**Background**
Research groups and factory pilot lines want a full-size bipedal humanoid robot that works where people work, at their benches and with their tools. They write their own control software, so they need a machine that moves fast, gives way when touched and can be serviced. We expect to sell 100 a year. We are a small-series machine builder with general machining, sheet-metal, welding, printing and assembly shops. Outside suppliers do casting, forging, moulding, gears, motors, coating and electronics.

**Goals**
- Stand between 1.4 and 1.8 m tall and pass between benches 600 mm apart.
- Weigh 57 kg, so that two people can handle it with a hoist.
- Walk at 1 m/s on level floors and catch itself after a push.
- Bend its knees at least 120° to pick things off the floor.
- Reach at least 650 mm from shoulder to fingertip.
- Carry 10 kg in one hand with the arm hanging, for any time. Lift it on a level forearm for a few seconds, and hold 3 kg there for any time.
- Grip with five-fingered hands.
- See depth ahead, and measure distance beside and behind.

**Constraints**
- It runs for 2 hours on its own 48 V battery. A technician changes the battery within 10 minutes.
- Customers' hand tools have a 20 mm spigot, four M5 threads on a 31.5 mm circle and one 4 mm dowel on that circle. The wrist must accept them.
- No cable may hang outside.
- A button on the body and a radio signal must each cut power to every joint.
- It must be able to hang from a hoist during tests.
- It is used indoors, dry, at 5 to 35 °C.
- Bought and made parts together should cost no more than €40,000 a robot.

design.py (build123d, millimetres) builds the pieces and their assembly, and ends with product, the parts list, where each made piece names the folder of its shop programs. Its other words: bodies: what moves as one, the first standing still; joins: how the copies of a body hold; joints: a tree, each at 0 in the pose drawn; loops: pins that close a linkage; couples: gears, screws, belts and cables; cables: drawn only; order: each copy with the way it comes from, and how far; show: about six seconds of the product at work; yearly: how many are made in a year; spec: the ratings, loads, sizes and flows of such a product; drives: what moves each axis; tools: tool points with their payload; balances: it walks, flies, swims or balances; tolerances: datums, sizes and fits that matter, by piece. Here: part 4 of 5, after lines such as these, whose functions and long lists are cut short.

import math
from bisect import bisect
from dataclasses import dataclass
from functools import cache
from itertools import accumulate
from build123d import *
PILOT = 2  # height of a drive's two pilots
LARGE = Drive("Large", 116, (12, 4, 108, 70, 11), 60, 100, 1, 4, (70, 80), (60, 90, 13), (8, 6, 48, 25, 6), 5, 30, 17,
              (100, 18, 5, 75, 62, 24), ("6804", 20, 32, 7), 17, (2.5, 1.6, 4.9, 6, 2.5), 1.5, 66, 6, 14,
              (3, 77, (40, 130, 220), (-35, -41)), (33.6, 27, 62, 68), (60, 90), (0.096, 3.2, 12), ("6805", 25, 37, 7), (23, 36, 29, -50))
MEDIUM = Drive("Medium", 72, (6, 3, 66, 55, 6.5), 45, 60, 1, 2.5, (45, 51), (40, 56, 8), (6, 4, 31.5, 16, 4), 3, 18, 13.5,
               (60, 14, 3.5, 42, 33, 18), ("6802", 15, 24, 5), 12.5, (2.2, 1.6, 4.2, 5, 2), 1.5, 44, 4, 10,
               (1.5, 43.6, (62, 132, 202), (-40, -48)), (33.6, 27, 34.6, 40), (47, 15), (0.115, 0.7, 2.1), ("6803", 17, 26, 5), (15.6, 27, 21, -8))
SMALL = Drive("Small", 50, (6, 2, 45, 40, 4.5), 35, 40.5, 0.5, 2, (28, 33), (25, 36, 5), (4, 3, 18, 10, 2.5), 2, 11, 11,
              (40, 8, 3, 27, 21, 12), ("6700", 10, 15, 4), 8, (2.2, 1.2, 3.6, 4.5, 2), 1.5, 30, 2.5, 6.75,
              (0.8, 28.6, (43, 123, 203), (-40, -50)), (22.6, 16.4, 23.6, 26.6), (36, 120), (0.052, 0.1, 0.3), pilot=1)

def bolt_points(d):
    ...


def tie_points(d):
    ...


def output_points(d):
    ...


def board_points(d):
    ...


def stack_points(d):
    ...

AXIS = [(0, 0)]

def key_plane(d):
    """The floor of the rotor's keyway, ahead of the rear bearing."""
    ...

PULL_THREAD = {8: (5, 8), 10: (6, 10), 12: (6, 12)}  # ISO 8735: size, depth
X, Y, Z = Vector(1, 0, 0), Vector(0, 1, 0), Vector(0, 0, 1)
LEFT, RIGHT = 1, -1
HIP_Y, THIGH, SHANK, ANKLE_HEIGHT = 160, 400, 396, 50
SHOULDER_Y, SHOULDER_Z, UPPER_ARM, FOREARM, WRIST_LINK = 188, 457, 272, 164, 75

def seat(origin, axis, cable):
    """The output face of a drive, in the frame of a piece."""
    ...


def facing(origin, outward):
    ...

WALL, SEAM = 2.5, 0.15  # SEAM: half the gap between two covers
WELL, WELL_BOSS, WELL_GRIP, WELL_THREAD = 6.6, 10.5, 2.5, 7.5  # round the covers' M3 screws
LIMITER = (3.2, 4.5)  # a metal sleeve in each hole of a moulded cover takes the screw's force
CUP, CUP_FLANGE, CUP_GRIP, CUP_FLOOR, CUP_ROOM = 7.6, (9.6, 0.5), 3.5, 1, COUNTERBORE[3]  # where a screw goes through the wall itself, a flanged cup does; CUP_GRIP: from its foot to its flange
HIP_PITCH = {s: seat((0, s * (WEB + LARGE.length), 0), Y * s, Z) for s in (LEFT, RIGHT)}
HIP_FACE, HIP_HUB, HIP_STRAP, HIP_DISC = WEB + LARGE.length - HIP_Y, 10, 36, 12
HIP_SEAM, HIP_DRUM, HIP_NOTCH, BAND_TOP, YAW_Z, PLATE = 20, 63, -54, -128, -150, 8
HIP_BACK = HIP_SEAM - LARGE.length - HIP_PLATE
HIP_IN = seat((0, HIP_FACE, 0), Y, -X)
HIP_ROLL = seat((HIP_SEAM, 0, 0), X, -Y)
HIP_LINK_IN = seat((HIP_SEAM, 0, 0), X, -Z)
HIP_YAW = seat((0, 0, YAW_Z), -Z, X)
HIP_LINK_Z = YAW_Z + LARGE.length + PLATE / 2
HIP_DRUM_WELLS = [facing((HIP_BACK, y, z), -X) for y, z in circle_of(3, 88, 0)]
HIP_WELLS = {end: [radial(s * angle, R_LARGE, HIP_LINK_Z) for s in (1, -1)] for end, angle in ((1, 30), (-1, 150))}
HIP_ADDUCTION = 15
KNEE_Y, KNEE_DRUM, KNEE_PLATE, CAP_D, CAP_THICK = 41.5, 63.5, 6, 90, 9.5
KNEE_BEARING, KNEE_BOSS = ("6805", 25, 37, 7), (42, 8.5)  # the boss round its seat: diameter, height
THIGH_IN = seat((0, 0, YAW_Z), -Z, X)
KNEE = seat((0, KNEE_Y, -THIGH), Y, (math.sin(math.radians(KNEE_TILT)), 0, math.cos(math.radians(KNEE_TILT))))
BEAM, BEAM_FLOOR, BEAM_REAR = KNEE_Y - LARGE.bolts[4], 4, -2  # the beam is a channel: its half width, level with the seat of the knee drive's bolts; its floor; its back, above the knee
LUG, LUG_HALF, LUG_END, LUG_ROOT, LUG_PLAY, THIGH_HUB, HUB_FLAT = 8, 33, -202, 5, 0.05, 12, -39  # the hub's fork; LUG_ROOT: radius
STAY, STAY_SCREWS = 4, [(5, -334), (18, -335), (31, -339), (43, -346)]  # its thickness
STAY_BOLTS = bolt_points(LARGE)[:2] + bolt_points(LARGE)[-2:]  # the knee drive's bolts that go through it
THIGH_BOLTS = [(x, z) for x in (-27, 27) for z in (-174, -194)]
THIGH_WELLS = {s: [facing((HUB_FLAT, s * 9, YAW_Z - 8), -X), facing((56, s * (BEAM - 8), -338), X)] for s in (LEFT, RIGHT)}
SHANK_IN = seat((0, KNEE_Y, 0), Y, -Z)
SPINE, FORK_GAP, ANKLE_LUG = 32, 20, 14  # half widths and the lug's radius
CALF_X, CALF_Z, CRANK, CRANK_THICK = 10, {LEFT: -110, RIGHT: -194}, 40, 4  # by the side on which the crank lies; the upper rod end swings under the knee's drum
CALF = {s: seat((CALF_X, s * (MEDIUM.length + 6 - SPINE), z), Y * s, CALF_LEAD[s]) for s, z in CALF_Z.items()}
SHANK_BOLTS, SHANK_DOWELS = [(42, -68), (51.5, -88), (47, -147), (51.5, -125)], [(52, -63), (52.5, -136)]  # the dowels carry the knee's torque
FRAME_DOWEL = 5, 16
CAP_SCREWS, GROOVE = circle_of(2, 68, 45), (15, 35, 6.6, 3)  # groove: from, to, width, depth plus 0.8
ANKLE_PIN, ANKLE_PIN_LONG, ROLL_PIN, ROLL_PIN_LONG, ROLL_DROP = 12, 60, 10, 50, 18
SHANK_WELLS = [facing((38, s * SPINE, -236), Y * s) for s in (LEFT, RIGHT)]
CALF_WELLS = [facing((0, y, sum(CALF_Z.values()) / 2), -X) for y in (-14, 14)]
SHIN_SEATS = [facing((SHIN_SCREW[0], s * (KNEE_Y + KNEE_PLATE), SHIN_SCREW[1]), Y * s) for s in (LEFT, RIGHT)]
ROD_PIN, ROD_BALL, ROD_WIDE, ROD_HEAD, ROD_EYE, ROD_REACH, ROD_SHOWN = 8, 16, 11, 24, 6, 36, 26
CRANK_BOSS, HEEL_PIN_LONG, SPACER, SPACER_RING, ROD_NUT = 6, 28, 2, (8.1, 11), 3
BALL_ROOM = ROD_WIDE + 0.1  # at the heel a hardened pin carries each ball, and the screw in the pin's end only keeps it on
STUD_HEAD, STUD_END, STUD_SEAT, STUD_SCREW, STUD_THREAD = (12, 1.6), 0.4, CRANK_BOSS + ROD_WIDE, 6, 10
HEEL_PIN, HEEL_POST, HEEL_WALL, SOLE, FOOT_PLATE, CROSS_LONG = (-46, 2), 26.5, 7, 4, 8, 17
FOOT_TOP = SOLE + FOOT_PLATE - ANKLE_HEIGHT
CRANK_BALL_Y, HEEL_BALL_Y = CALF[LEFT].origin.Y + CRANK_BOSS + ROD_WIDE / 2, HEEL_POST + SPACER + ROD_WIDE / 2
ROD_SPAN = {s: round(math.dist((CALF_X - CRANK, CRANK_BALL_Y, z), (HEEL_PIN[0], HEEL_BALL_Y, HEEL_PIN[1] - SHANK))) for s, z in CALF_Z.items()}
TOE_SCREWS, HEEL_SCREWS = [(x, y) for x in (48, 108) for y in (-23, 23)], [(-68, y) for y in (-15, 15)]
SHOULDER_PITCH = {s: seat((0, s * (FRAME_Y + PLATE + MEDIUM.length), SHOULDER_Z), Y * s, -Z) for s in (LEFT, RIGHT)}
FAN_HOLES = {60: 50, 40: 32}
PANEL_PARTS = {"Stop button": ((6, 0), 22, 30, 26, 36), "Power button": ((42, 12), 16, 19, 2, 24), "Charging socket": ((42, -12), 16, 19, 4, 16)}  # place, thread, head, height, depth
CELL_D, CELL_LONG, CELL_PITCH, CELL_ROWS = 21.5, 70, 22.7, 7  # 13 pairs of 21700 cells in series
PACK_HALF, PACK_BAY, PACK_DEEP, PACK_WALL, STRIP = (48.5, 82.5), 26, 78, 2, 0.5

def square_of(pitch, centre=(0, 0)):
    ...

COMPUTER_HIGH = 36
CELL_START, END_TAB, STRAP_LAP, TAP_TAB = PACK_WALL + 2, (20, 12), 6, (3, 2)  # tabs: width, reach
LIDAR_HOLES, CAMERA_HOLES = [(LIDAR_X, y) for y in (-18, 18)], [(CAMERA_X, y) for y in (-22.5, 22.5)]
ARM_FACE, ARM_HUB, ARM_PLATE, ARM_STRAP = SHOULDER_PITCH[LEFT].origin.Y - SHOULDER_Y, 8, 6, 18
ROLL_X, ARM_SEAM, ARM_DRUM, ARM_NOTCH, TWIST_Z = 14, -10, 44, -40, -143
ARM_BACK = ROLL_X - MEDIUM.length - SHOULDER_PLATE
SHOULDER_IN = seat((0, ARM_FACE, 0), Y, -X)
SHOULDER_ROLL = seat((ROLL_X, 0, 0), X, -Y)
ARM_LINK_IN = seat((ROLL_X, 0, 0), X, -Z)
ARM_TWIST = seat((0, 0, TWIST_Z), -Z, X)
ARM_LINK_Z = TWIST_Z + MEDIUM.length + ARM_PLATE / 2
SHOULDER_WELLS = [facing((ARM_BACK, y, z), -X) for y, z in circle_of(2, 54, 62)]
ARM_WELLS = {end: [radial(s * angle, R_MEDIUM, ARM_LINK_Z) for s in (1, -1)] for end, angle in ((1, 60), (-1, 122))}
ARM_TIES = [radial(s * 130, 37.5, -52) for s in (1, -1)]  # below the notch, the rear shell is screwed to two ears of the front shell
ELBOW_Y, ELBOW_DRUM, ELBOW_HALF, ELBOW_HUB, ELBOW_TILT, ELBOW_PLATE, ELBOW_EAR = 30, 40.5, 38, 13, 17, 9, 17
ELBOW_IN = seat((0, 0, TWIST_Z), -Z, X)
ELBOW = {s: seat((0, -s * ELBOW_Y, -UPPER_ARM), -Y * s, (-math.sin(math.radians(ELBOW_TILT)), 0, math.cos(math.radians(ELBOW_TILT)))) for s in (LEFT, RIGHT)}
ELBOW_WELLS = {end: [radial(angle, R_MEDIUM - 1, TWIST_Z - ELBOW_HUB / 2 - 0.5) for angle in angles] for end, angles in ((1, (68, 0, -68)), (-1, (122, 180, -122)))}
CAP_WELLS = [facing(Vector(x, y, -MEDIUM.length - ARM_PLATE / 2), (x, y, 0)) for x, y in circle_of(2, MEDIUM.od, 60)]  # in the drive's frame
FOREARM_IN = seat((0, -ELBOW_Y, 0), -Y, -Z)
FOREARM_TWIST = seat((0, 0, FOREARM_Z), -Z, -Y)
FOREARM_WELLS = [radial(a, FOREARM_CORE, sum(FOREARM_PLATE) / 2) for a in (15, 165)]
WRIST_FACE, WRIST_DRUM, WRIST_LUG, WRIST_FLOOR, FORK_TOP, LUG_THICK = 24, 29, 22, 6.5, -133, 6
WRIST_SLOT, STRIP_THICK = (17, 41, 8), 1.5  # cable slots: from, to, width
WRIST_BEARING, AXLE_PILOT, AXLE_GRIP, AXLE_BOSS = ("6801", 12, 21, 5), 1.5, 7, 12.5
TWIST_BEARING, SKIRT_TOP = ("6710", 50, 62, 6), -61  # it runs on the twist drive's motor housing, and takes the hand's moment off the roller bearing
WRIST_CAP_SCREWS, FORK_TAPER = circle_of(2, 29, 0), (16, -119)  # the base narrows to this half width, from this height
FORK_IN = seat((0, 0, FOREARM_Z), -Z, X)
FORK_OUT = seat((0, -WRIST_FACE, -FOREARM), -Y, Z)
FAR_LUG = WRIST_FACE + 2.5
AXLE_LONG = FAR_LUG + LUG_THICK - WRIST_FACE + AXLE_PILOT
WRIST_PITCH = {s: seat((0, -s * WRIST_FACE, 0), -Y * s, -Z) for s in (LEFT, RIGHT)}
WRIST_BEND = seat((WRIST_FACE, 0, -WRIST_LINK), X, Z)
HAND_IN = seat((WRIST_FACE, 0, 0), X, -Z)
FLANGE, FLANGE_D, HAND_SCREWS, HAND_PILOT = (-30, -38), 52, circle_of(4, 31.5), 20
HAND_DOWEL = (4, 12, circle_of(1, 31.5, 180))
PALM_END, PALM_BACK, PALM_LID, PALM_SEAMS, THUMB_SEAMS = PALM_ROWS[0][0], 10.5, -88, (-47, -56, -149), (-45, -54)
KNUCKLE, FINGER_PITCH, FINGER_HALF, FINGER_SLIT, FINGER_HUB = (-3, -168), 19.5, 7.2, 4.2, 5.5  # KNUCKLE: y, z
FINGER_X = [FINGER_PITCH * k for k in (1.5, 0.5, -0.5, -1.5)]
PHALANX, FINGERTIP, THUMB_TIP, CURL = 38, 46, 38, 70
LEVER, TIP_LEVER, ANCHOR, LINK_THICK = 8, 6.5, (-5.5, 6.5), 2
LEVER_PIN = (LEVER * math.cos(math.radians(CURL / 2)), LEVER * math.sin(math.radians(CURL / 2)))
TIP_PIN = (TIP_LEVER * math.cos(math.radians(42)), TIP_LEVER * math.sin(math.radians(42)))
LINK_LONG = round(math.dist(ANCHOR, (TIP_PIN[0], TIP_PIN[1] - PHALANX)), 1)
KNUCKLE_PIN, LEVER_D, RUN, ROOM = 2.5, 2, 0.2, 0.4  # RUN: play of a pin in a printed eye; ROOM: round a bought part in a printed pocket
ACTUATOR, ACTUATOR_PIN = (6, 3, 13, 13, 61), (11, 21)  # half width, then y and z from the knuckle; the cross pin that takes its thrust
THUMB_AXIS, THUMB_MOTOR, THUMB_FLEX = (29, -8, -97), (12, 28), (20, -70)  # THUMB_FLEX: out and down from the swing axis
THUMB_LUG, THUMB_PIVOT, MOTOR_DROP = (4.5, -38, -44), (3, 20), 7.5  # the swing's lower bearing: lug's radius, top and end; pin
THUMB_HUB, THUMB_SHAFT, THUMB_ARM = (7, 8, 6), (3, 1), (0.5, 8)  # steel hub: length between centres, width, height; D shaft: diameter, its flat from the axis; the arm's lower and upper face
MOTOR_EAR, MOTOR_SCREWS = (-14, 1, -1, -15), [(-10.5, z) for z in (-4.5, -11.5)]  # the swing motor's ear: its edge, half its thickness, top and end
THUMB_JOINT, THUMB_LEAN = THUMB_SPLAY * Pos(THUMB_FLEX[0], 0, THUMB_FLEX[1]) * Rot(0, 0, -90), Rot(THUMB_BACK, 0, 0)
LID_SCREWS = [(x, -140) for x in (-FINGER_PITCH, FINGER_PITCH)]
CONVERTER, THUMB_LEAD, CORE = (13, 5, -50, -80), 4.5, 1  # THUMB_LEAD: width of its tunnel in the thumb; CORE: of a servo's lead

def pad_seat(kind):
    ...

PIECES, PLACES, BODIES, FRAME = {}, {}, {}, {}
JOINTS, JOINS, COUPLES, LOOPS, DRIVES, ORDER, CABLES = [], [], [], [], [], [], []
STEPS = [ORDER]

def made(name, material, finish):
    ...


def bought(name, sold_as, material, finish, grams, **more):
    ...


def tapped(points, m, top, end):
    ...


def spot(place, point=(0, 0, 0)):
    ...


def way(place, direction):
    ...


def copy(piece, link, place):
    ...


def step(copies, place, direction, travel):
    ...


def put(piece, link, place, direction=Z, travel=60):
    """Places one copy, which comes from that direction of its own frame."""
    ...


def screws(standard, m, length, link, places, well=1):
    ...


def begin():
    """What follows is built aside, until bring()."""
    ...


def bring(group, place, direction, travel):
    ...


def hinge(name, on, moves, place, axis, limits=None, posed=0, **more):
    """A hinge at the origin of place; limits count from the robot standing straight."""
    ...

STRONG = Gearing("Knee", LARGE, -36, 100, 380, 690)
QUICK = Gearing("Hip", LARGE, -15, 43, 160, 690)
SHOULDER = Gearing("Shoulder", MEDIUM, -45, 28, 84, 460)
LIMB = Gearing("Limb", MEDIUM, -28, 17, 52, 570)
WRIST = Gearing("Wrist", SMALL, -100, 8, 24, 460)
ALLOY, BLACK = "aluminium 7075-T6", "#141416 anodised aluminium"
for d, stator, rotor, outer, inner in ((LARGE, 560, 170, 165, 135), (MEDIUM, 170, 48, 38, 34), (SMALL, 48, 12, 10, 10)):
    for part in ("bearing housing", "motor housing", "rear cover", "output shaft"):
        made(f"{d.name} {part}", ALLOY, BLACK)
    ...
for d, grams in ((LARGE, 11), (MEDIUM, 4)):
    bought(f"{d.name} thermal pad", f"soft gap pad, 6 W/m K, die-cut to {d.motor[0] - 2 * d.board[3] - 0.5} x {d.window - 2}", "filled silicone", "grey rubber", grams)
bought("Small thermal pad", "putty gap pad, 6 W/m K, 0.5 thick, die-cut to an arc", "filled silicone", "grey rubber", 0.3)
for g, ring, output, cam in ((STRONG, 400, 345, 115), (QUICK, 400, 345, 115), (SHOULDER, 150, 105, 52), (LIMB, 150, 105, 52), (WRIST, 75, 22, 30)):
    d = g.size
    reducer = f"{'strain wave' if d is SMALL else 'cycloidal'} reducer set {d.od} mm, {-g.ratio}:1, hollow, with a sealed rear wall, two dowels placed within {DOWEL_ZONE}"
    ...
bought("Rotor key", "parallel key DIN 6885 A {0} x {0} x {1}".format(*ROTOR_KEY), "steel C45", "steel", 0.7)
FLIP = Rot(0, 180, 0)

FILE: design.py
def build_drive(joint, g, fixed, case, moving, shaft, later=()):
    """Builds a drive aside and bolts it to the link fixed. case and shaft: the places of its housing and of its output. later: the bolts that wait for another piece."""
    d, n, spin = g.size, g.size.name, joint + " rotor"
    begin()
    housing = put(f"{n} bearing housing", fixed, case)
    outer, inner = step([copy(f"{n} roller bearing outer ring", fixed, case), copy(f"{n} roller bearing inner ring", moving, shaft)], case, -Z, 25)
    seal = put(f"{n} lip seal", fixed, case, Z, 10)
    output = put(f"{n} output shaft", moving, shaft, Z, d.length)
    ring, carrier, cam = gears = [copy(f"{g.name} reducer ring", fixed, case), copy(f"{g.name} reducer output", moving, shaft), copy(f"{g.name} reducer input", spin, shaft)]
    if d.eccentric:
        gears += [copy(f"{g.name} reducer bearing {race} ring", link, shaft * Pos(0, 0, d.web)) for race, link in (("outer", moving), ("inner", spin))]
        begin()  # the rear bearing is pressed in first, while an anvil still reaches the eccentric's nose through the carrier
    step(gears, case, -Z, d.length)

    def rotor_bearing(z, side, holder):
        place = shaft * Pos(0, 0, z)
        races = step([copy(f"{n} rotor bearing outer ring", spin, place), copy(f"{n} rotor bearing inner ring", moving, place)], place, side, 15)
        JOINS.append([races[0], holder, "press"])
        return races[1]

    if d.eccentric:  # the discs' push turns round the rear inner ring, so it is bonded; the wave spring sets both bearings' preload as that cures
        JOINS.append([rotor_bearing(d.rear_ball, -Z, cam), output, "glue"])
        JOINS.append([put("Rotor key", spin, shaft * key_plane(d).location, Z, 4), cam, "press"])
        bring(joint + " reducer", case, -Z, d.length)
    begin()
    hub = put(f"{n} rotor hub", spin, shaft)
    rotor = put(f"{n} rotor", spin, shaft, -Z, 30)
    if not d.eccentric:  # the inner rings slide on the shaft, and the wave spring loads them against its shoulder
        rotor_bearing(d.sun_end - d.ball[3], Z, hub)
        rotor_bearing(d.rear_ball, -Z, hub)
    rotor_target = put(f"{n} rotor encoder ring", spin, shaft, -Z, 10)
    bring(spin, shaft, -Z, d.length)
    put(f"{n} wave spring", moving, shaft, -Z, 8)
    output_target = put(f"{n} output encoder ring", moving, shaft, -Z, 5)
    begin()
    barrel = put(f"{n} motor housing", fixed, case)
    stator = put(f"{n} stator", fixed, case, -Z, 40)
    board = put(f"{n} driver board", fixed, case * Pos(0, 0, d.board_face) * FLIP, Z, 10)
    screws("ISO7045", d.board[4], 6 if d is LARGE else 5, fixed, [case * Pos(x, y, d.board_back) * FLIP for x, y in board_points(d)])
    JOINS.append([board, stator, "solder"])
    bring(joint + " stator", case, -Z, 40)
    begin()
    lid = put(f"{n} rear cover", fixed, case)
    for turn in (0, 180) if d is SMALL else (0,):
        bond(f"{n} thermal pad", fixed, case * Rot(0, 0, turn), lid)
    bring(joint + " cover", case, -Z, 15)
    for x, y in stack_points(d):
        bonded_pin(d.bolts[1], d.stack_pin[0], fixed, case * Pos(x, y, d.gear_top - d.pilot - d.stack_pin[0] / 2) * FLIP, ring)
    screws("ISO4762", d.bolts[1], d.tie, fixed, [case * Pos(x, y, d.tie_seat) * FLIP for x, y in tie_points(d)])
    bring(joint + " drive", case, Z, d.length)
    screws("ISO4762", d.bolts[1], d.bolts[3], fixed, [case * Pos(x, y, -d.bolts[4]) for x, y in bolt_points(d) if (x, y) not in later])
    JOINS.extend([[seal, housing, "press"], [outer, housing, "press"], [output, inner, "press"], [rotor, hub, "glue"], [cam, hub, "glue"], [rotor_target, hub, "glue"], [output_target, output, "glue"], [stator, barrel, "glue"]])
    return dict(stator=stator, rotor=rotor, barrel=barrel, cam=cam, ring=ring, carrier=carrier, board=board, output=output, gearing=g, case=case, shaft=shaft, fixed=fixed, moving=moving)


def gear_up(joint, unit, sense, driven):
    """The rotor runs on the output shaft, against which it turns by the ratio and one more. sense: 1 if the joint turns the output about its +z."""
    hinge(joint + " rotor", unit["moving"], joint + " rotor", unit["shaft"], Z * sense)
    COUPLES.append({"follows": joint + " rotor", "drive": joint, "ratio": unit["gearing"].ratio - 1, "between": [unit["cam"], unit[driven]], "unit": True})


def list_drive(joint, unit, **more):
    g = unit["gearing"]
    DRIVES.append({"joint": joint, "by": [unit["stator"], unit["rotor"]], "rated": g.rated, "peak": g.peak, "speed": g.speed, "brake": False, **more})


def bolt_to_output(unit, more=0):
    d = unit["gearing"].size
    screws("ISO4762", d.out[1], d.out[3] + more, unit["moving"], [unit["shaft"] * Pos(x, y, d.out[4] + more) for x, y in output_points(d)])


def copies(name, piece):
    return [place * piece for place in PLACES[name]]


LEAN, HIP_HEIGHT = 30.3, 703.5
POSE = {"hip pitch": (-2, 88.5), "hip roll": (0, -7.5), "hip yaw": (-1, -5), "knee": (24.5, 121), "ankle pitch": (-2.5, -3.5), "shoulder pitch": (87, -98), "shoulder roll": (10.5, 8),
        "arm twist": (0, -3), "elbow": (102.5, 59.5), "forearm twist": (0, 3), "wrist pitch": (1, 3), "wrist bend": (9, 2.5), "finger": (10, 30), "thumb swing": (75, 80), "thumb": (45, 40)}
RANGE = {"waist": (-251, 71), "neck": (-70, 70), "hip pitch": (-130, 190), "hip roll": (-HIP_ADDUCTION, 118), "hip yaw": (-81, 206), "knee": (-15, 135), "ankle pitch": (-39, 39), "ankle roll": (-15, 15),
         "shoulder pitch": (-160, 170), "shoulder roll": (-22, 140), "arm twist": (-150, 150), "elbow": (-15, 131), "forearm twist": (-150, 150), "wrist pitch": (-25, 25),
         "wrist bend": (-35, 65), "finger": (0, CURL), "thumb swing": (0, 90), "thumb": (0, CURL)}
HAND_OF, DIGITS = {LEFT: "left", RIGHT: "right"}, ("index", "middle", "ring", "little")
TURN_X, TURN_Z = {LEFT: Location(), RIGHT: Rot(180, 0, 0)}, {LEFT: Location(), RIGHT: Rot(0, 0, 180)}  # how a piece that both sides share is turned
NYLON, MOULDED, SATIN, GLOSS = "PA12", "PC-ABS", "#1b1b1d paint", "#08080a gloss paint"

for name in ("Pelvis frame", "Pelvis loop", "Hip bracket", "Hip link", "Thigh hub", "Thigh frame", "Knee stay", "Shank frame", "Knee drive plate", "Knee idler plate", "Ankle cross", "Foot plate",
             "Shoulder bracket", "Arm link", "Left elbow bracket", "Right elbow bracket", "Forearm bracket", "Wrist fork", "Left wrist block", "Right wrist block", "Hand bracket"):
    made(name, ALLOY, BLACK)
for name in ("Torso deck", "Torso side plate", "Torso top plate", "Bulkhead", "Neck collar", "Knee cap", "Waist sleeve", "Thigh band", "Screw cup"):
    made(name, "aluminium 6061-T6", BLACK)
for name in ("Pelvis front cover", "Pelvis rear cover", "Hip drum", "Left hip front shell", "Right hip front shell", "Left hip rear shell", "Right hip rear shell", "Ankle cap", "Calf cover", "Toe cover",
             "Heel cover", "Yoke cover", "Neck cap", "Face ring", "Shoulder drum", "Arm front shell", "Arm rear shell", "Elbow cap", "Elbow front shell", "Elbow rear shell",
             "Left forearm sleeve", "Right forearm sleeve", "Wrist strip", "Wrist cap", "Left palm", "Right palm", "Hand back", "Finger root", "Fingertip", "Thumb base", "Thumb tip"):
    made(name, NYLON, SATIN)
for name in ("Chest cover", "Back cover", "Left thigh shell", "Right thigh shell", "Shin cover"):
    made(name, MOULDED, SATIN)
for name in ("Cell holder", "Battery case", "Battery lid", "Left flank bracket", "Right flank bracket"):
    made(name, NYLON, "dark grey plastic")
for name in ("Series strap", "Bridge strap", "End strap"):
    made(name, "copper", "copper")  # laser-welded to the cells
made("Head dome", "resin", GLOSS)
made("Diffuser", "resin", "#3fcf86 plastic")
made("Power board", "FR4", "green plastic")
for name in ("Left ankle rod", "Right ankle rod", "Wrist axle"):
    made(name, "steel C45", "blackened steel")
for name in ("Ankle crank", "Crank stud", "Rod spacer", "Thumb hub"):
    made(name, "alloy steel 42CrMo4", "blackened steel")  # from bar that is sold quenched and tempered, yield 750 MPa
made("Finger link", "stainless steel 304", "stainless steel")
made("Sole", "rubber", "black rubber")
made("Finger pad", "rubber", "black rubber")
for ring in ("outer", "inner"):
    for name, bearing in (("Knee", KNEE_BEARING), ("Twist", TWIST_BEARING), ("Wrist", WRIST_BEARING)):
        PIECES[f"{name} bearing {ring} ring"] = {"bought": f"BEARING {bearing[0]}"}
PIECES["Rod nut"] = {"bought": "ISO4035 M6", "finish": "blackened steel"}
PIECES["Insert"] = {"bought": "INSERT M5x8"}
PIECES["Dome insert"] = {"bought": "INSERT M3x6"}
PIECES["Flank insert"] = {"bought": "INSERT M3x6"}
bought("Limiter", f"split compression limiter for M3, {LIMITER[1]} x {WELL_GRIP}", "stainless steel", "steel", 0.15)
ROD_END = "wide-angle rod end M6, male, right-hand, bore 8, 21 degrees, 9 kN"
bought("Rod end body", ROD_END, "zinc steel", "blackened steel", 17, threads=[{"male": True, "d": 6, "pitch": 1, "from": [0, 0, -ROD_REACH], "to": [0, 0, -16]}])
bought("Rod end ball", ROD_END, "bearing steel", "chrome", 10)
bought("Pitch bush", "flanged composite bush 12 x 14 x 12", "steel-backed PTFE", "bronze", 4.5)
bought("Roll bush", "flanged composite bush 10 x 12 x 12", "steel-backed PTFE", "bronze", 4)
bought("Cell", "lithium-ion cell 21700, 3.6 V, 5 Ah, 45 A, with insulating ring", "steel can", "blue plastic", 70)
bought("Battery protection", "battery management board 13S, 80 A, with balancing, 14-way tap harness and two thermistor leads", "FR4", "green plastic", 85)
bought("Pack socket", "XT90 panel socket, 90 A, 500 V, anti-spark", "PA6", "yellow plastic", 9)
bought("Pack plug", "XT90 cable plug, 90 A, 500 V, with hood", "PA6", "yellow plastic", 9)
bought("Brake resistor", "aluminium-clad wirewound resistor 2.7 ohm, 50 W, 1 kJ", "aluminium", "aluminium", 32)
bought("Computer", "embedded GPU computer 275 TOPS, 9 to 20 V, 60 W, 5 CAN FD ports, on its carrier board with heat sink", "aluminium", "aluminium", 420, threads=tapped(square_of(FAN_HOLES[60]), 3, COMPUTER_HIGH, COMPUTER_HIGH - 8))
bought("Computer fan", "axial fan 60 x 60 x 15, 12 V 2 W", "PBT", "black plastic", 30)
bought("Exhaust fan", "axial fan 40 x 40 x 10, 12 V 1 W, with threaded bushes", "PBT", "black plastic", 14, threads=tapped(square_of(FAN_HOLES[40]), 3, 0, 10))
bought("Inertial unit", "inertial measurement unit, 6 axes, 5 V", "aluminium", "red paint", 16)
bought("Radio module", "wireless network and 5G module with a radio stop receiver, 2 safety contacts, 5 V", "tinplate", "steel", 16)
bought("Speaker", "speaker and microphone module 5 V 2 W", "ABS", "black plastic", 16)
for name, nut, sold_as, finish, grams in (("Stop button", "Stop button nut", "short-body mushroom stop switch, 22 mm bush, 30 mm head, twist release, 2 NC, 60 V 2 A", "red plastic", 35),
                                          ("Power button", "Panel nut", "latching push switch 16 mm, 60 V 2 A", "black plastic", 10), ("Charging socket", "Panel nut", "charging socket 16 mm, 2 pins, 60 V 5 A", "nickel", 12)):
    thread = {"d": PANEL_PARTS[name][1], "pitch": 1}
    bought(name, sold_as, "PA6", finish, grams, threads=[{"male": True, **thread, "from": [0, 0, 0], "to": [0, 0, -10]}])
    bought(nut, f"panel nut M{thread['d']} x 1", "brass", "nickel", thread["d"] // 3, threads=[{"male": False, **thread, "from": [0, 0, -WALL], "to": [0, 0, -WALL - 4]}])
bought("Laser scanner", "360 degree laser scanner, 12 V 6 W", "aluminium", "black plastic", 160, threads=tapped([(0, y) for _, y in LIDAR_HOLES], 3, 0, -7))
bought("Depth camera", "stereo depth camera 90 x 25 x 25, 5 V 3 W", "aluminium", "dark grey paint", 75, threads=tapped([(0, y) for _, y in CAMERA_HOLES], 3, 0, -7))
bought("Sensor hub", "USB and Ethernet hub with a two-pair uplink, 12 V in, 5 V 1 A and a lamp output", "potted circuit", "black plastic", 14)
bought("Light strip", "LED strip, green, 12 V 2 W, self-adhesive", "flexible circuit", "#20e070 plastic", 5)
bought("Hand converter", "potted step-down converter 48 V to 8 V 4 A with bus hub", "potted circuit", "black plastic", 16)
FINGER_ACTUATOR = "micro linear servo actuator 8 V, 125 N rated and 200 N peak, 8.5 mm/s, stroke 10, with self-locking lead screw, encoder, driver and a three-core bus lead"
THUMB_DRIVE = "micro servo gear motor 12 mm, 8 V, 0.5 N m, with a ball-bearing D shaft, mounting ear, encoder, driver and a three-core bus lead"
bought("Finger actuator case", FINGER_ACTUATOR, "aluminium", "aluminium", 19)
bought("Finger actuator rod", FINGER_ACTUATOR, "stainless steel", "steel", 3)
bought("Thumb motor case", THUMB_DRIVE, "steel", "steel", 15.5)
bought("Thumb motor shaft", THUMB_DRIVE, "steel", "steel", 0.8)


def swing(place, axis, angle):
    return place * Location((0, 0, 0), tuple(axis), angle)


def axis_of(kind, side, on, moves, at, axis):
    """Adds a link on its hinge, and gives the joint's name."""
    name, posed = f"{HAND_OF[side]} {kind}" if side else kind, POSE.get(kind, (0, 0))[side == RIGHT]
    FRAME[moves] = swing(FRAME[on] * Pos(at), axis, posed)
    hinge(name, on, moves, FRAME[moves], axis, RANGE[kind], posed)
    return name


def joint_named(name):
    return next(joint for joint in JOINTS if joint["name"] == name)


def powered(name, g, fixed, case, moving, shaft, later=()):
    """Puts a drive on the joint of that name."""
    joint = joint_named(name)
    unit = build_drive(name, g, fixed, case, moving, shaft, later)
    sense = round(Vector(joint["axis"]).dot(Vector(way(shaft, Z))))
    gear_up(name, unit, *((sense, "carrier") if joint["moves"] == moving else (-sense, "ring")))
    return unit


def jointed(kind, side, g, on, moves, at, axis, case, turn, face, later=()):
    """A hinge with its drive, whose housing is at case; the next piece, turned by turn, has the drive's output at face."""
    name = axis_of(kind, side, on, moves, at, axis)
    unit = powered(name, g, on, case, moves, FRAME[moves] * turn * face.location, later)
    list_drive(name, unit)
    return unit


def mount(piece, unit, place, travel=30, more=0):
    """Bolts a piece to a drive's output."""
    name = step([copy(piece, unit["moving"], place)], unit["shaft"], Z, travel)[0]
    bolt_to_output(unit, more)
    return name


def limiters(link, place, wells, held_in, deep):
    for well in wells:
        JOINS.append([put("Limiter", link, place * well.location, Z, deep), held_in, "press"])


def cup_screws(link, place, seats):
    """Each screw comes with its cup, which bottoms on the seat and only touches the wall."""
    for plane in seats:
        put("Screw cup", link, place * plane.location, Z, 6)
    screws("ISO7380", 3, 6, link, [place * plane.offset(CUP_FLOOR).location for plane in seats], 4)


def cover(piece, link, place, direction, wells, travel=80, deep=25):
    if PIECES[piece]["material"] == MOULDED:
        begin()
        limiters(link, place, wells, name := put(piece, link, place), deep + 20)
        bring(f"{name} with its limiters", place, direction, travel)
    else:
        name = put(piece, link, place, direction, travel)
    screws("ISO7380", 3, 8, link, [place * well.location * Pos(0, 0, WELL_GRIP) for well in wells], deep)
    return name


def bond(piece, link, place, to, direction=Z, travel=15):
    JOINS.append([name := put(piece, link, place, direction, travel), to, "glue"])
    return name


def pin(diameter, length, link, place, tight, join):
    """A pin along the z of place, centred on it and fast in the copy named."""
    JOINS.append([put(f"Pin {diameter}x{length}", link, place * Pos(0, 0, -length / 2), Z, length + 4), tight, join])


def bonded_pin(diameter, length, *where):
    """Set with retaining compound: a thin edge would split under a press fit."""
    PIECES[piece := f"Pin {diameter}x{length}"] = {"bought": f"ISO2338 {diameter}x{length}"}
    if length > 10 * diameter:  # the standard has no such length
        bought(piece, f"ground steel rod {diameter} m6, cut to {length}", "silver steel", "ground steel", round(0.0062 * diameter ** 2 * length, 1))
    pin(diameter, length, *where, "glue")


def pull_pin(diameter, length, *where):
    """Pressed home, and drawn out again by its thread."""
    m, deep = PULL_THREAD[diameter]
    bought(f"Pin {diameter}x{length}", f"hardened pull dowel ISO 8735, {diameter} x {length}", "hardened steel", "ground steel", round(0.0062 * (diameter ** 2 * length - m ** 2 * deep), 1),
           threads=tapped(AXIS, m, length, length - deep))
    pin(diameter, length, *where, "press")


def hinge_pin(diameter, length, *where):
    """It slides through the eyes, its knurled end bites in the first cheek, and a punch drives it out again."""
    bought(f"Pin {diameter}x{length}", f"hinge pin {diameter} x {length} with a knurled end", "stainless steel", "steel", round(0.0062 * diameter ** 2 * length, 1))
    pin(diameter, length, *where, "press")


def on_side(points, y, outward):
    """Screws along y, at points in x and z."""
    return [facing((x, y, z), Y * outward).location for x, z in points]


# ---------------------------------------------------------------- cable ways
def via(link, place, *points):
    return [[link, spot(place, point), way(place, Vector(heading).normalized())] for point, heading in points]


def sockets(d):
    """Where the cables meet a driver board: the one that feeds it, and the one that leaves through the bore; and how far that runs off centre."""
    z = d.board_back - d.cable / 2 - 0.3
    return (-d.reach, d.cable / 2, z), (0, -d.reach, z), (d.bore - d.cable) / 2 - 0.5


def into(unit, slot=True):
    d = unit["gearing"].size
    over = [((d.window / 2 + 1, 0, -d.length - 1 - d.cable / 2), -X)] if slot else []
    return via(unit["fixed"], unit["case"], *over, (sockets(d)[0], -X))


def out_of(unit, level=None, branch=False):
    """From the board through the bore; with level, it turns at that height into the next link's slot. A thinner branch starts opposite, behind a fuse of its own."""
    d, sense = unit["gearing"].size, -1 if branch else 1
    _, (_, y, z), off = sockets(d)
    r = 3 * d.cable + 0.5
    points = via(unit["fixed"], unit["case"], ((0, sense * y, z), Y * sense), ((0, sense * off, z + off - y), Z))
    if level is None:
        return points + via(unit["moving"], unit["shaft"], ((0, 0, PILOT), Z))
    return points + via(unit["moving"], unit["shaft"], ((-off, 0, level - r), Z), ((r - off, 0, level), X))


def backward(points):
    return [[link, point, [-v for v in heading]] for link, point, heading in reversed(points)]


def cable(diameter, *parts):
    CABLES.append({"d": diameter, "finish": "black rubber", "through": [point for part in parts for point in part]})


def flat_lead(cores, diameter, aside, *parts):
    """Each core lies so far aside of the last."""
    for k in range(cores):
        cable(diameter, [[link, list(Vector(point) + Vector(aside) * (k - (cores - 1) / 2)), heading] for part in parts for link, point, heading in part])


def twin(*lead):
    """Plus and minus."""
    flat_lead(2, *lead)


def servo_lead(aside, *parts):
    """8 V, ground and the data line of the hand's bus."""
    flat_lead(3, CORE, Vector(aside) * CORE, *parts)


# ---------------------------------------------------------------- legs
def heel_ball(foot, s):
    return foot * Pos(HEEL_PIN[0], s * HEEL_BALL_Y, HEEL_PIN[1])


def crank_place(shank, foot, s):
    """The crank on side s, turned until its rod reaches the heel."""
    low, high = -70, 70
    for _ in range(40):
        place = swing(shank * Pos(CALF[s].origin), Y, (low + high) / 2) * seat((0, 0, 0), Y * s, -X).location
        if math.dist(spot(place, (CRANK, 0, CRANK_BOSS + ROD_WIDE / 2)), spot(heel_ball(foot, s))) > ROD_SPAN[s]:
            high = (low + high) / 2
        else:
            low = (low + high) / 2
    return place


def build_push_rod(side, s, unit, shank, foot):
    """The crank and rod on side s of one shank."""
    rod, crank = f"{HAND_OF[side]} {HAND_OF[s]}-hand rod", unit["moving"]
    top, low = unit["shaft"] * Pos(CRANK, 0, CRANK_BOSS + ROD_WIDE / 2), heel_ball(FRAME[foot], s)
    along, lateral = (top.position - low.position).normalized(), Vector(way(FRAME[shank], Y))
    line = Plane(low.position, lateral.cross(along), along).location
    begin()
    put(f"{HAND_OF[s].capitalize()} ankle rod", rod, line * Pos(0, 0, ROD_SHOWN))
    for end, link, ball in ((line * FLIP, foot, low), (line * Pos(0, 0, ROD_SPAN[s]), crank, top * Rot(90, 0, 0))):
        begin()
        step([copy("Rod end body", rod, end), copy("Rod end ball", link, ball)], end, Z, 20)
        put("Rod nut", rod, end * Pos(0, 0, -ROD_SHOWN), -Z, 14)
        bring(f"{rod} end at {link}", end, Z, 12)
    arm = put("Ankle crank", crank, unit["shaft"], -Z, 10)
    JOINS.append([put("Crank stud", crank, stud := unit["shaft"] * Pos(CRANK, 0, 0), Z, 20), arm, "press"])
    screws("ISO7380", STUD_SCREW, 8, crank, [stud * FLIP])
    bring(rod, unit["shaft"], Z, 20)
    bolt_to_output(unit)
    JOINTS.append({"name": rod, "type": "ball", "on": crank, "moves": rod, "at": spot(top), "axis": list(along)})
    LOOPS.append({"between": [rod, foot], "type": "ball", "at": spot(low), "axis": list(along)})


def build_leg(side):
    hip, link, thigh, shank, cross, foot = (f"{HAND_OF[side]} {part}" for part in ("hip", "hip link", "thigh", "shank", "ankle cross", "foot"))
    same, Side = Location(), HAND_OF[side].capitalize()
    pitch = jointed("hip pitch", side, STRONG, "pelvis", hip, (0, side * HIP_Y, 0), -Y, FRAME["pelvis"] * HIP_PITCH[side].location, TURN_X[side], HIP_IN)
    mount("Hip bracket", pitch, at := FRAME[hip] * TURN_X[side])
    roll = jointed("hip roll", side, STRONG, hip, link, (0, 0, 0), X * side, at * HIP_ROLL.location, same, HIP_LINK_IN)
    cover("Hip drum", hip, at, -X, HIP_DRUM_WELLS)
    cable(LARGE.cable, out_of(pitch, 3.5), via(hip, at, ((HIP_BACK + 22.5, HIP_FACE + 3.5, 0), -X), ((HIP_BACK + 4, HIP_FACE + 22, 0), Y)), into(roll))
    mount("Hip link", roll, FRAME[link])
    yaw = jointed("hip yaw", side, QUICK, link, thigh, (0, 0, 0), Z * side, FRAME[link] * HIP_YAW.location, same, THIGH_IN)
    bond("Thigh band", link, FRAME[link], yaw["barrel"].replace("motor housing", "bearing housing"), -Z, 25)
    cover(f"{Side} hip front shell", link, FRAME[link], X, HIP_WELLS[1])
    cover(f"{Side} hip rear shell", link, FRAME[link], -X, HIP_WELLS[-1])
    cable(LARGE.cable, out_of(roll, 6), via(link, FRAME[link], ((HIP_SEAM + 6, 0, HIP_LINK_Z + 17), -Z), ((HIP_SEAM - 13, 1, HIP_LINK_Z - 2), (-1, 0, -0.2))), into(yaw, False))
    mount("Thigh hub", yaw, at := FRAME[thigh])
    put("Thigh frame", thigh, at, -Z, 50)
    for s in (LEFT, RIGHT):
        screws("ISO4762", 6, 20, thigh, [at * place for place in on_side(THIGH_BOLTS, s * (BEAM + LUG), s)])
    knee = jointed("knee", side, STRONG, thigh, shank, (0, 0, -THIGH), Y, at * KNEE.location, same, SHANK_IN, STAY_BOLTS)
    put("Knee stay", thigh, at, Y, 15)
    screws("ISO4762", 4, 75, thigh, [knee["case"] * Pos(x, y, STAY - LARGE.bolts[4]) for x, y in STAY_BOLTS])
    screws("ISO7380", 5, 16, thigh, [at * place for place in on_side(STAY_SCREWS, BEAM + STAY, 1)])
    cable(LARGE.cable, out_of(yaw), via(thigh, at, ((0, 0, -196), -Z), ((22, -8, -250), (0.3, -0.1, -1))), via(thigh, knee["case"], ((100, 0, -LARGE.length + 19), -X), ((60, 0, -LARGE.length - 4), -X)), into(knee))
    for s in (LEFT, RIGHT):
        cover(f"{HAND_OF[s].capitalize()} thigh shell", thigh, at, Y * s, THIGH_WELLS[s], 70)
    plate = mount("Knee drive plate", knee, at := FRAME[shank])
    pitch_name = axis_of("ankle pitch", side, shank, cross, (0, 0, -SHANK), -Y)
    roll_name = axis_of("ankle roll", side, cross, foot, (0, 0, -ROLL_DROP), X * side)
    FRAME[foot] = FRAME[cross]
    begin()
    spine = put("Shank frame", shank, at)
    for place in on_side(SHANK_DOWELS, SPINE, 1):
        bonded_pin(*FRAME_DOWEL, shank, at * place, spine)
    ankles = {}
    for s, (joint, other) in ((LEFT, (pitch_name, roll_name)), (RIGHT, (roll_name, pitch_name))):
        name = f"{HAND_OF[side]} {'upper' if s == LEFT else 'lower'} crank"
        hinge(name, shank, name, shaft := crank_place(at, FRAME[foot], s), Z)
        ankles[s] = powered(name, SHOULDER, shank, at * CALF[s].location, name, shaft)
        gain = (-HEEL_PIN[0] if s == LEFT else HEEL_BALL_Y) / CRANK  # both cranks work each axis, alike in pitch and opposed in roll; each is listed on one
        list_drive(joint, ankles[s], rated=int(2 * gain * SHOULDER.rated), peak=int(2 * gain * SHOULDER.peak), speed=int(SHOULDER.speed / gain), **{"with": other})
    begin()
    block_ = put("Ankle cross", cross, FRAME[cross])
    for k in (1, -1):
        JOINS.append([put("Pitch bush", cross, FRAME[cross] * facing((0, k * (FORK_GAP - 1.1), 0), Y * k).location, Z, 15), block_, "press"])
        JOINS.append([put("Roll bush", cross, FRAME[cross] * facing((k * CROSS_LONG, 0, -ROLL_DROP), X * k).location, Z, 15), block_, "press"])
    bring(cross, at, -Z, 40)
    pull_pin(ANKLE_PIN, ANKLE_PIN_LONG, shank, at * facing((0, 0, -SHANK), Y).location, spine)
    sole_plate = put("Foot plate", foot, FRAME[foot], -Z, 60)
    pull_pin(ROLL_PIN, ROLL_PIN_LONG, foot, FRAME[foot] * facing((0, 0, -ROLL_DROP), X).location, sole_plate)
    put("Heel cover", foot, FRAME[foot], -X, 60)
    for s in (LEFT, RIGHT):
        post = FRAME[foot] * facing((HEEL_PIN[0], s * HEEL_POST, HEEL_PIN[1]), Y * s).location
        pull_pin(ROD_PIN, HEEL_PIN_LONG, foot, post * Pos(0, 0, SPACER + BALL_ROOM - HEEL_PIN_LONG / 2), sole_plate)
        put("Rod spacer", foot, post, Z, 20)
        build_push_rod(side, s, ankles[s], shank, foot)
        screws("ISO7380", 5, 8, foot, [post * Pos(0, 0, SPACER + BALL_ROOM)])
    bring(shank, at, -Y, 100)
    screws("ISO4762", 5, 20, shank, [at * place for place in on_side(SHANK_BOLTS, KNEE_Y + KNEE_PLATE - 5.5, 1)])
    begin()
    idler = put("Knee idler plate", shank, at)
    seat_ = at * facing((0, -KNEE_Y, 0), -Y).location
    outer, _ = step([copy("Knee bearing outer ring", shank, seat_), copy("Knee bearing inner ring", thigh, seat_)], seat_, -Z, 12)
    bring(shank + " idler", at, -Y, 25)
    JOINS.append([outer, idler, "press"])
    screws("ISO4762", 5, 20, shank, [at * place for place in on_side(SHANK_BOLTS, 5.5 - KNEE_Y - KNEE_PLATE, -1)])
    shin = cover("Shin cover", shank, at, X, SHANK_WELLS, 130)
    cup_screws(shank, at, SHIN_SEATS)
    cover("Calf cover", shank, at, -X, CALF_WELLS, 30, 60)
    put("Toe cover", foot, FRAME[foot], X, 120)
    screws("TAPPING", 2.9, 9.5, foot, [FRAME[foot] * Pos(x, y, FOOT_TOP - 3) * FLIP for x, y in TOE_SCREWS + HEEL_SCREWS])
    bond("Sole", foot, FRAME[foot], sole_plate, -Z)
    for s in (LEFT, RIGHT):
        bond("Ankle cap", shank, at * facing((0, 0, -SHANK), Y * s).location, shin)
        put("Knee cap", shank, cap := at * seat((0, s * (KNEE_Y + KNEE_PLATE), 0), Y * s, X if s == RIGHT else Z).location, Z, 15)
        screws("ISO7380", 3, 12, shank, [cap * Pos(x, y, CAP_THICK - GROOVE[3] + 0.8) for x, y in CAP_SCREWS])
    cable(MEDIUM.cable, out_of(knee, 3, branch=True), via(shank, at, ((2, KNEE_Y + 3, -55), -Z), ((6, 31, -68), -Y)),
          via(shank, ankles[LEFT]["case"], ((45, 0, 4 - MEDIUM.length), -Z), ((32, 0, -8.5 - MEDIUM.length), -X), ((22, 0, -8.5 - MEDIUM.length), -X), ((9, 0, -MEDIUM.length), (-1, 0, 1))), into(ankles[LEFT], False))
    cable(MEDIUM.cable, out_of(ankles[LEFT]), via(shank, at, ((CALF_X, 44.5, CALF_Z[LEFT] - 12.5), -Z), ((CALF_X, 36, CALF_Z[RIGHT] + 24), (0, -0.3, -1))), into(ankles[RIGHT], False))
    return pitch


# ---------------------------------------------------------------- hands
def turned_by(point, angle):
    """A point in y and z, after a finger has curled so far."""
    c, s = math.cos(math.radians(angle)), math.sin(math.radians(angle))
    return point[0] * c + point[1] * s, point[1] * c - point[0] * s

def tip_angle(curl):
    """How far the link bends the fingertip."""
    low, high = -10, 110
    for _ in range(40):
        y, z = turned_by(TIP_PIN, (low + high) / 2)
        if math.dist(turned_by((y, z - PHALANX), curl), ANCHOR) > LINK_LONG:
            high = (low + high) / 2
        else:
            low = (low + high) / 2
    return low


ALONG_X = Plane.YZ.location


def add_actuator(name, kind, base, at, curl):
    """The hinge of a finger or thumb at the place at, and the actuator that works its lever; the piece itself is already in the group."""
    rod = name + " rod"
    hinge(name, base, name, at, -X, RANGE[kind], curl)
    y, z = turned_by(LEVER_PIN, curl)
    begin()
    case, plunger = step([copy("Finger actuator case", base, at), copy("Finger actuator rod", rod, at * Pos(0, 0, z))], at, Z, 10)
    bring(name + " actuator", at, Y, 20)
    JOINTS.append({"name": rod, "type": "slide", "on": base, "moves": rod, "at": spot(at, (0, LEVER - 0.5, z)), "axis": way(at, -Z)})
    LOOPS.append({"between": [rod, name], "type": "slot", "at": spot(at, (0, y, z)), "axis": way(at, X), "along": way(at, Y)})
    DRIVES.append({"joint": name, "by": [case, plunger], "rated": 0.8, "peak": 1.3, "speed": 60, "brake": True})  # no brake, but a screw that locks itself
    return at * Pos(0, y, z) * ALONG_X


def build_hand(side, hand, bend):
    at, curl, Side = FRAME[hand], POSE["finger"][side == RIGHT], HAND_OF[side].capitalize()
    flat = at * TURN_Z[side]
    begin()
    palm = put(f"{Side} palm", hand, at)
    for x, y in HAND_SCREWS:
        JOINS.append([put("Insert", hand, at * Pos(x, y, FLANGE[1]), Z, 10), palm, "press"])  # knurled, and melted in
    converter = copy("Hand converter", hand, flat)
    STEPS[-1].append({"put": [converter], "path": [way(flat, -Z * 42), way(flat, Y * 40)]})
    JOINS.append([converter, palm, "glue"])
    tx, ty, tz = THUMB_AXIS
    base = f"{HAND_OF[side]} thumb base"
    swing_name = axis_of("thumb swing", side, hand, base, (tx, side * ty, tz), -Z * side)
    motor = [copy("Thumb motor case", hand, at * Pos(tx, side * ty, tz)), copy("Thumb motor shaft", base, FRAME[base])]
    DRIVES.append({"joint": swing_name, "by": motor, "rated": 0.3, "peak": 0.5, "speed": 180, "brake": False})
    thumb, root, bent = f"{HAND_OF[side]} thumb", FRAME[base] * THUMB_JOINT, POSE["thumb"][side == RIGHT]
    begin()
    metacarpal = put("Thumb base", base, FRAME[base])
    hub = bond("Thumb hub", base, FRAME[base] * Pos(0, 0, THUMB_ARM[0]), metacarpal, -Z, 8)
    begin()
    tip = put("Thumb tip", thumb, place := swing(root, -X, bent))
    bond("Finger pad", thumb, place * THUMB_LEAN * pad_seat("thumb").location, tip, Z, 5)
    lever = add_actuator(thumb, "thumb", base, root, bent)
    hinge_pin(LEVER_D, 14, thumb, lever, tip)
    bring(thumb, root, -Z, 70)
    hinge_pin(KNUCKLE_PIN, 20, base, root * ALONG_X, metacarpal)
    hinge_pin(LEVER_D, 20, base, root * Pos(0, *ACTUATOR_PIN) * ALONG_X, metacarpal)
    bring(base, FRAME[base], X, 40)
    hinge_pin(*THUMB_PIVOT, hand, at * facing((tx, side * ty, PALM_END + THUMB_PIVOT[1] / 2), -Z).location, palm)
    STEPS[-1].append({"put": motor, "path": [way(flat, Z * (0.3 - MOTOR_DROP)), way(flat, Y * 40)]})
    screws("TAPPING", 2.9, 9.5, hand, [at * place for place in on_side([(tx + x, tz + z) for x, z in MOTOR_SCREWS], side * (ty + MOTOR_EAR[1]), side)], 20)
    JOINS.append([motor[1], hub, "glue"])
    lead = via(hand, flat, ((0, 0, CONVERTER[3]), -Z))
    servo_lead(way(flat, (X * side + Z) * 0.8), lead, via(hand, flat, ((side * 8, 5, PALM_LID - 12), X * side), ((side * tx, ty + THUMB_MOTOR[0] / 2, tz - 3), -Y)))
    servo_lead(way(flat, X * side + Y * 0.3), lead, via(hand, flat, ((side * 12, 6, tz), X * side), ((side * tx, 5, PALM_LID - 3), Z), ((side * tx, 0, tz + THUMB_ARM[1] + 2), -Y)),
               via(base, FRAME[base], ((10, 0, THUMB_ARM[1] + 2), X), ((19, 0, THUMB_ARM[1] + 2), X)), via(base, root, ((0, 8, ACTUATOR[4]), -Z)))
    for digit, x in zip(DIGITS, FINGER_X):
        name, knuckle = f"{HAND_OF[side]} {digit} finger", flat * Pos(side * x, *KNUCKLE)
        first = swing(knuckle, -X, curl)
        second = swing(first * Pos(0, 0, -PHALANX), -X, tip_angle(curl))
        anchor, eye = knuckle * Pos(0, *ANCHOR), second * Pos(0, *TIP_PIN)
        begin()
        phalanx = put("Finger root", name, first)
        begin()
        tip = put("Fingertip", name + " tip", second)
        bond("Finger pad", name + " tip", second * pad_seat("tip").location, tip, Z, 5)
        put("Finger link", name + " link", bar := Plane(anchor.position, eye.position - anchor.position, way(knuckle, X)).location * Pos(0, 0, -LINK_THICK / 2), -X, 10)
        hinge_pin(LEVER_D, 8, name + " tip", eye * ALONG_X, tip)
        bring(name + " tip", bar, X, 50)
        hinge_pin(KNUCKLE_PIN, 14, name, second * ALONG_X, phalanx)
        bond("Finger pad", name, first * pad_seat("root").location, phalanx, Z, 5)
        lever = add_actuator(name, "finger", hand, knuckle, curl)
        hinge_pin(LEVER_D, 14, name, lever, phalanx)
        bring(name, flat, Y, 90)
        hinge(name + " tip", name, name + " tip", second, -X)
        hinge(name + " link", hand, name + " link", anchor, -X)
        LOOPS.append({"between": [name + " link", name + " tip"], "at": spot(eye), "axis": way(eye, X)})
        servo_lead(way(flat, X), lead, via(hand, flat, ((side * x / 4, 4, PALM_LID - 7), (side * x, 6, -24))), via(hand, knuckle, ((0, 8, ACTUATOR[4]), -Z)))
    joint_named(f"{HAND_OF[side]} index finger")["after"] = {swing_name: -POSE["thumb swing"][side == RIGHT]}  # it meets an opposed thumb, and pinches against it
    hinge_pin(KNUCKLE_PIN, 80, hand, flat * facing((0, *KNUCKLE), -X * side).location, palm)
    for y, z in (ANCHOR, ACTUATOR_PIN):
        hinge_pin(LEVER_D, 80, hand, flat * facing((0, KNUCKLE[0] + y, KNUCKLE[1] + z), -X * side).location, palm)
    put("Hand back", hand, flat, Y, 20)
    screws("TAPPING", 2.9, 9.5, hand, [flat * place for place in on_side(LID_SCREWS, PALM_BACK + 2, 1)])
    bonded_pin(*HAND_DOWEL[:2], hand, at * Pos(*HAND_DOWEL[2][0], FLANGE[1]), palm)
    put("Hand bracket", hand, at, Z, 20)
    screws("ISO4762", 5, 10, hand, [at * Pos(x, y, FLANGE[1] + 3) for x, y in HAND_SCREWS])
    bring(hand, at, X, 70)
    bolt_to_output(bend)
    cable(SMALL.cable, out_of(bend, 1.5), via(hand, at, ((WRIST_FACE + 1.5, 0, -24), -Z), ((WRIST_FACE - 7, 0, -32.5), -X), ((8, 0, -32.5), -X), ((0, 0, -41), -Z), ((0, 0, CONVERTER[2]), -Z)))
    TOOLS.append({"on": palm, "at": spot(flat, (0, -25, -120)), "payload_kg": 10})


# ---------------------------------------------------------------- arms
def build_arm(side):
    shoulder, arm, lower, forearm, fork, wrist, hand = (f"{HAND_OF[side]} {part}" for part in ("shoulder", "upper arm", "elbow link", "forearm", "wrist fork", "wrist block", "hand"))
    same, Side, turn = Location(), HAND_OF[side].capitalize(), TURN_Z[side]
    pitch = jointed("shoulder pitch", side, SHOULDER, "torso", shoulder, (0, side * SHOULDER_Y, SHOULDER_Z), -Y, FRAME["torso"] * TURN_Z[side] * SHOULDER_PITCH[LEFT].location, TURN_X[side], SHOULDER_IN)
    mount("Shoulder bracket", pitch, at := FRAME[shoulder] * TURN_X[side])
    roll = jointed("shoulder roll", side, SHOULDER, shoulder, arm, (0, 0, 0), X * side, at * SHOULDER_ROLL.location, same, ARM_LINK_IN)
    cover("Shoulder drum", shoulder, at, -X, SHOULDER_WELLS, 45)
    cable(MEDIUM.cable, out_of(pitch, ARM_HUB / 2), via(shoulder, at, ((-22, ARM_FACE + 6, 0), (-1, 0.3, 0)), ((ARM_BACK + 4.5, -36, 0), Y)), into(roll))
    mount("Arm link", roll, at := FRAME[arm])
    twist = jointed("arm twist", side, LIMB, arm, lower, (0, 0, 0), Z * side, at * ARM_TWIST.location, same, ELBOW_IN)
    cable(MEDIUM.cable, out_of(roll, ARM_HUB / 2), via(arm, at, ((ROLL_X + 4, 0, ARM_LINK_Z + 11), -Z), ((ROLL_X - 9, 1, ARM_LINK_Z - 2), (-1, 0, -0.2))), into(twist, False))
    cover("Arm front shell", arm, at, X, ARM_WELLS[1], 60)
    cover("Arm rear shell", arm, at, -X, ARM_WELLS[-1], 40)
    screws("TAPPING", 2.9, 9.5, arm, [at * tie.offset(WELL_GRIP).location for tie in ARM_TIES], 10)
    mount(f"{Side} elbow bracket", twist, at := FRAME[lower], more=ELBOW_HUB - MEDIUM.out[4])
    elbow = jointed("elbow", side, SHOULDER, lower, forearm, (0, 0, -UPPER_ARM), -Y, at * ELBOW[side].location, turn, FOREARM_IN)
    cable(MEDIUM.cable, out_of(twist), via(lower, at, ((-14, side * 8, -188), (-0.3, side * 0.6, -1))), via(lower, elbow["case"], ((52, 0, 7 - MEDIUM.length), (-1, 0, -0.9)), ((34, 0, -MEDIUM.length - 2.3), -X), ((22, 0, -MEDIUM.length - 2.3), -X)), into(elbow, False))
    cover("Elbow front shell", lower, at, X, ELBOW_WELLS[1], 60)
    cover("Elbow rear shell", lower, at, -X, ELBOW_WELLS[-1], 40)
    cover("Elbow cap", lower, elbow["case"], -Z, CAP_WELLS, 75)
    mount("Forearm bracket", elbow, at := FRAME[forearm] * turn, 80)
    roll = jointed("forearm twist", side, WRIST, forearm, fork, (0, 0, 0), Z * side, at * FOREARM_TWIST.location, turn, FORK_IN)
    cable(SMALL.cable, out_of(elbow, 1.5, branch=True), via(forearm, at, ((0, -ELBOW_Y - 1.5, -39), -Z), ((0, -20, -52), (0, 1, -0.4))), into(roll))
    cover(f"{Side} forearm sleeve", forearm, at, -Z, FOREARM_WELLS, 70)
    begin()
    prongs = put("Wrist fork", fork, at := FRAME[fork] * turn)
    lug = at * seat((0, FAR_LUG + LUG_THICK, -FOREARM), Y, X).location
    for name, place, other in (("Twist", at * Pos(0, 0, SKIRT_TOP - TWIST_BEARING[3]), forearm), ("Wrist", lug * Pos(0, 0, -WRIST_BEARING[3]), wrist)):  # pressed against their shoulders; the inner rings slide
        outer, _ = step([copy(f"{name} bearing outer ring", fork, place), copy(f"{name} bearing inner ring", other, place)], place, Z, 10)
        JOINS.append([outer, prongs, "press"])
    bring(fork, at, -Z, 60)
    bolt_to_output(roll)
    pitch_name = axis_of("wrist pitch", side, fork, wrist, (0, 0, -FOREARM), -Y)
    begin()
    block_ = put(f"{Side} wrist block", wrist, FRAME[wrist])
    nod = powered(pitch_name, WRIST, wrist, FRAME[wrist] * WRIST_PITCH[side].location, fork, at * FORK_OUT.location)
    list_drive(pitch_name, nod)
    bend = jointed("wrist bend", side, WRIST, wrist, hand, (0, 0, -WRIST_LINK), X * side, FRAME[wrist] * WRIST_BEND.location, same, HAND_IN)
    for unit in (nod, bend):
        bond("Wrist strip", wrist, unit["case"] * Pos(0, 0, -SMALL.length - WRIST_FLOOR), block_, -Z)
    steps = STEPS.pop()
    STEPS[-1].extend([{"group": wrist, "steps": steps}, {"put": ["@" + wrist], "path": [way(at, Y * (PILOT + 0.2)), way(at, -Z * 70)]}])
    bolt_to_output(nod)
    bond("Wrist strip", fork, nod["shaft"] * Pos(0, 0, LUG_THICK - STRIP_THICK), prongs)
    put("Wrist axle", wrist, axle := lug * Pos(0, 0, -AXLE_LONG), Z, 15)
    screws("ISO4762", 4, 12, wrist, [axle * Pos(0, 0, AXLE_GRIP)])
    put("Wrist cap", fork, lug, Z, 15)
    screws("ISO7045", 2, 5, fork, [lug * Pos(x, y, 1.5) for x, y in WRIST_CAP_SCREWS])
    cable(SMALL.cable, out_of(roll), via(fork, at, ((0, -12, -115), (0, -1, -1)), ((0, -WRIST_FACE - 2, -FOREARM + 30), -Z)), backward(out_of(nod, 2)))
    half = WRIST_FACE - SMALL.length - 2.3
    over_boss = via(wrist, nod["case"], ((AXLE_BOSS / 2 - 1, 0.6, 1.6 - SMALL.length), (1, 0, -0.3)), ((SMALL.window / 2 + 3, 0, -SMALL.length - 2), X))
    cable(SMALL.cable, backward(into(nod, False)), over_boss, via(wrist, FRAME[wrist], ((0, -side * half, -29), -Z), ((0, side * 9, -37.5), -Y * side), ((-9, 0, -37.5), -X), ((half, 0, -46), -Z)), into(bend))
    build_hand(side, hand, bend)
    return pitch


# ---------------------------------------------------------------- battery, torso and head
PACK_LEAD, TAP_WIRE = 4, 0.8  # 6 and 0.14 mm2


def tap_wire(at, k, piece, y, z):
    """From strap k up the lane between the columns to the protection board; those at the rear come forward through the holder."""
    face, lane, bay = CELL_START - 0.7 if k % 2 else CELL_START + CELL_LONG + 0.7, (k // 2 - 3) * 0.9, PACK_HALF[1] + 4
    if piece == "End strap":
        start = [((y - math.copysign(END_TAB[0] / 2 - 2, y), z + END_TAB[1] - 3, face), Y)]
    else:
        tab = (0, z + STRAP_LAP + 4) if piece == "Bridge strap" else (math.copysign(CELL_PITCH / 2 - STRAP_LAP - TAP_TAB[1] / 2, y), z)
        start = [((*tab, face), Y), ((lane, tab[1] + (10 if k % 2 or z < 50 else 3), face), Y)]
    if k % 2:
        onward = [((lane, bay - 7, face), Y)] * (piece != "End strap") + [((lane - 4 * (k < 0), bay, 12), Z), ((lane - 4 * (k < 0), bay, 26), Z)]
    else:
        x = 8 + lane
        onward = [((lane, 58, face), Y)] * (z < 40) + [((x, 72, face - 6), -Z), ((x, 72, 16), -Z), ((x, 79, 9), Y), ((x, bay, 16), Z), ((x, bay, 26), Z)]
    cable(TAP_WIRE, via("torso", at, *start, *onward))
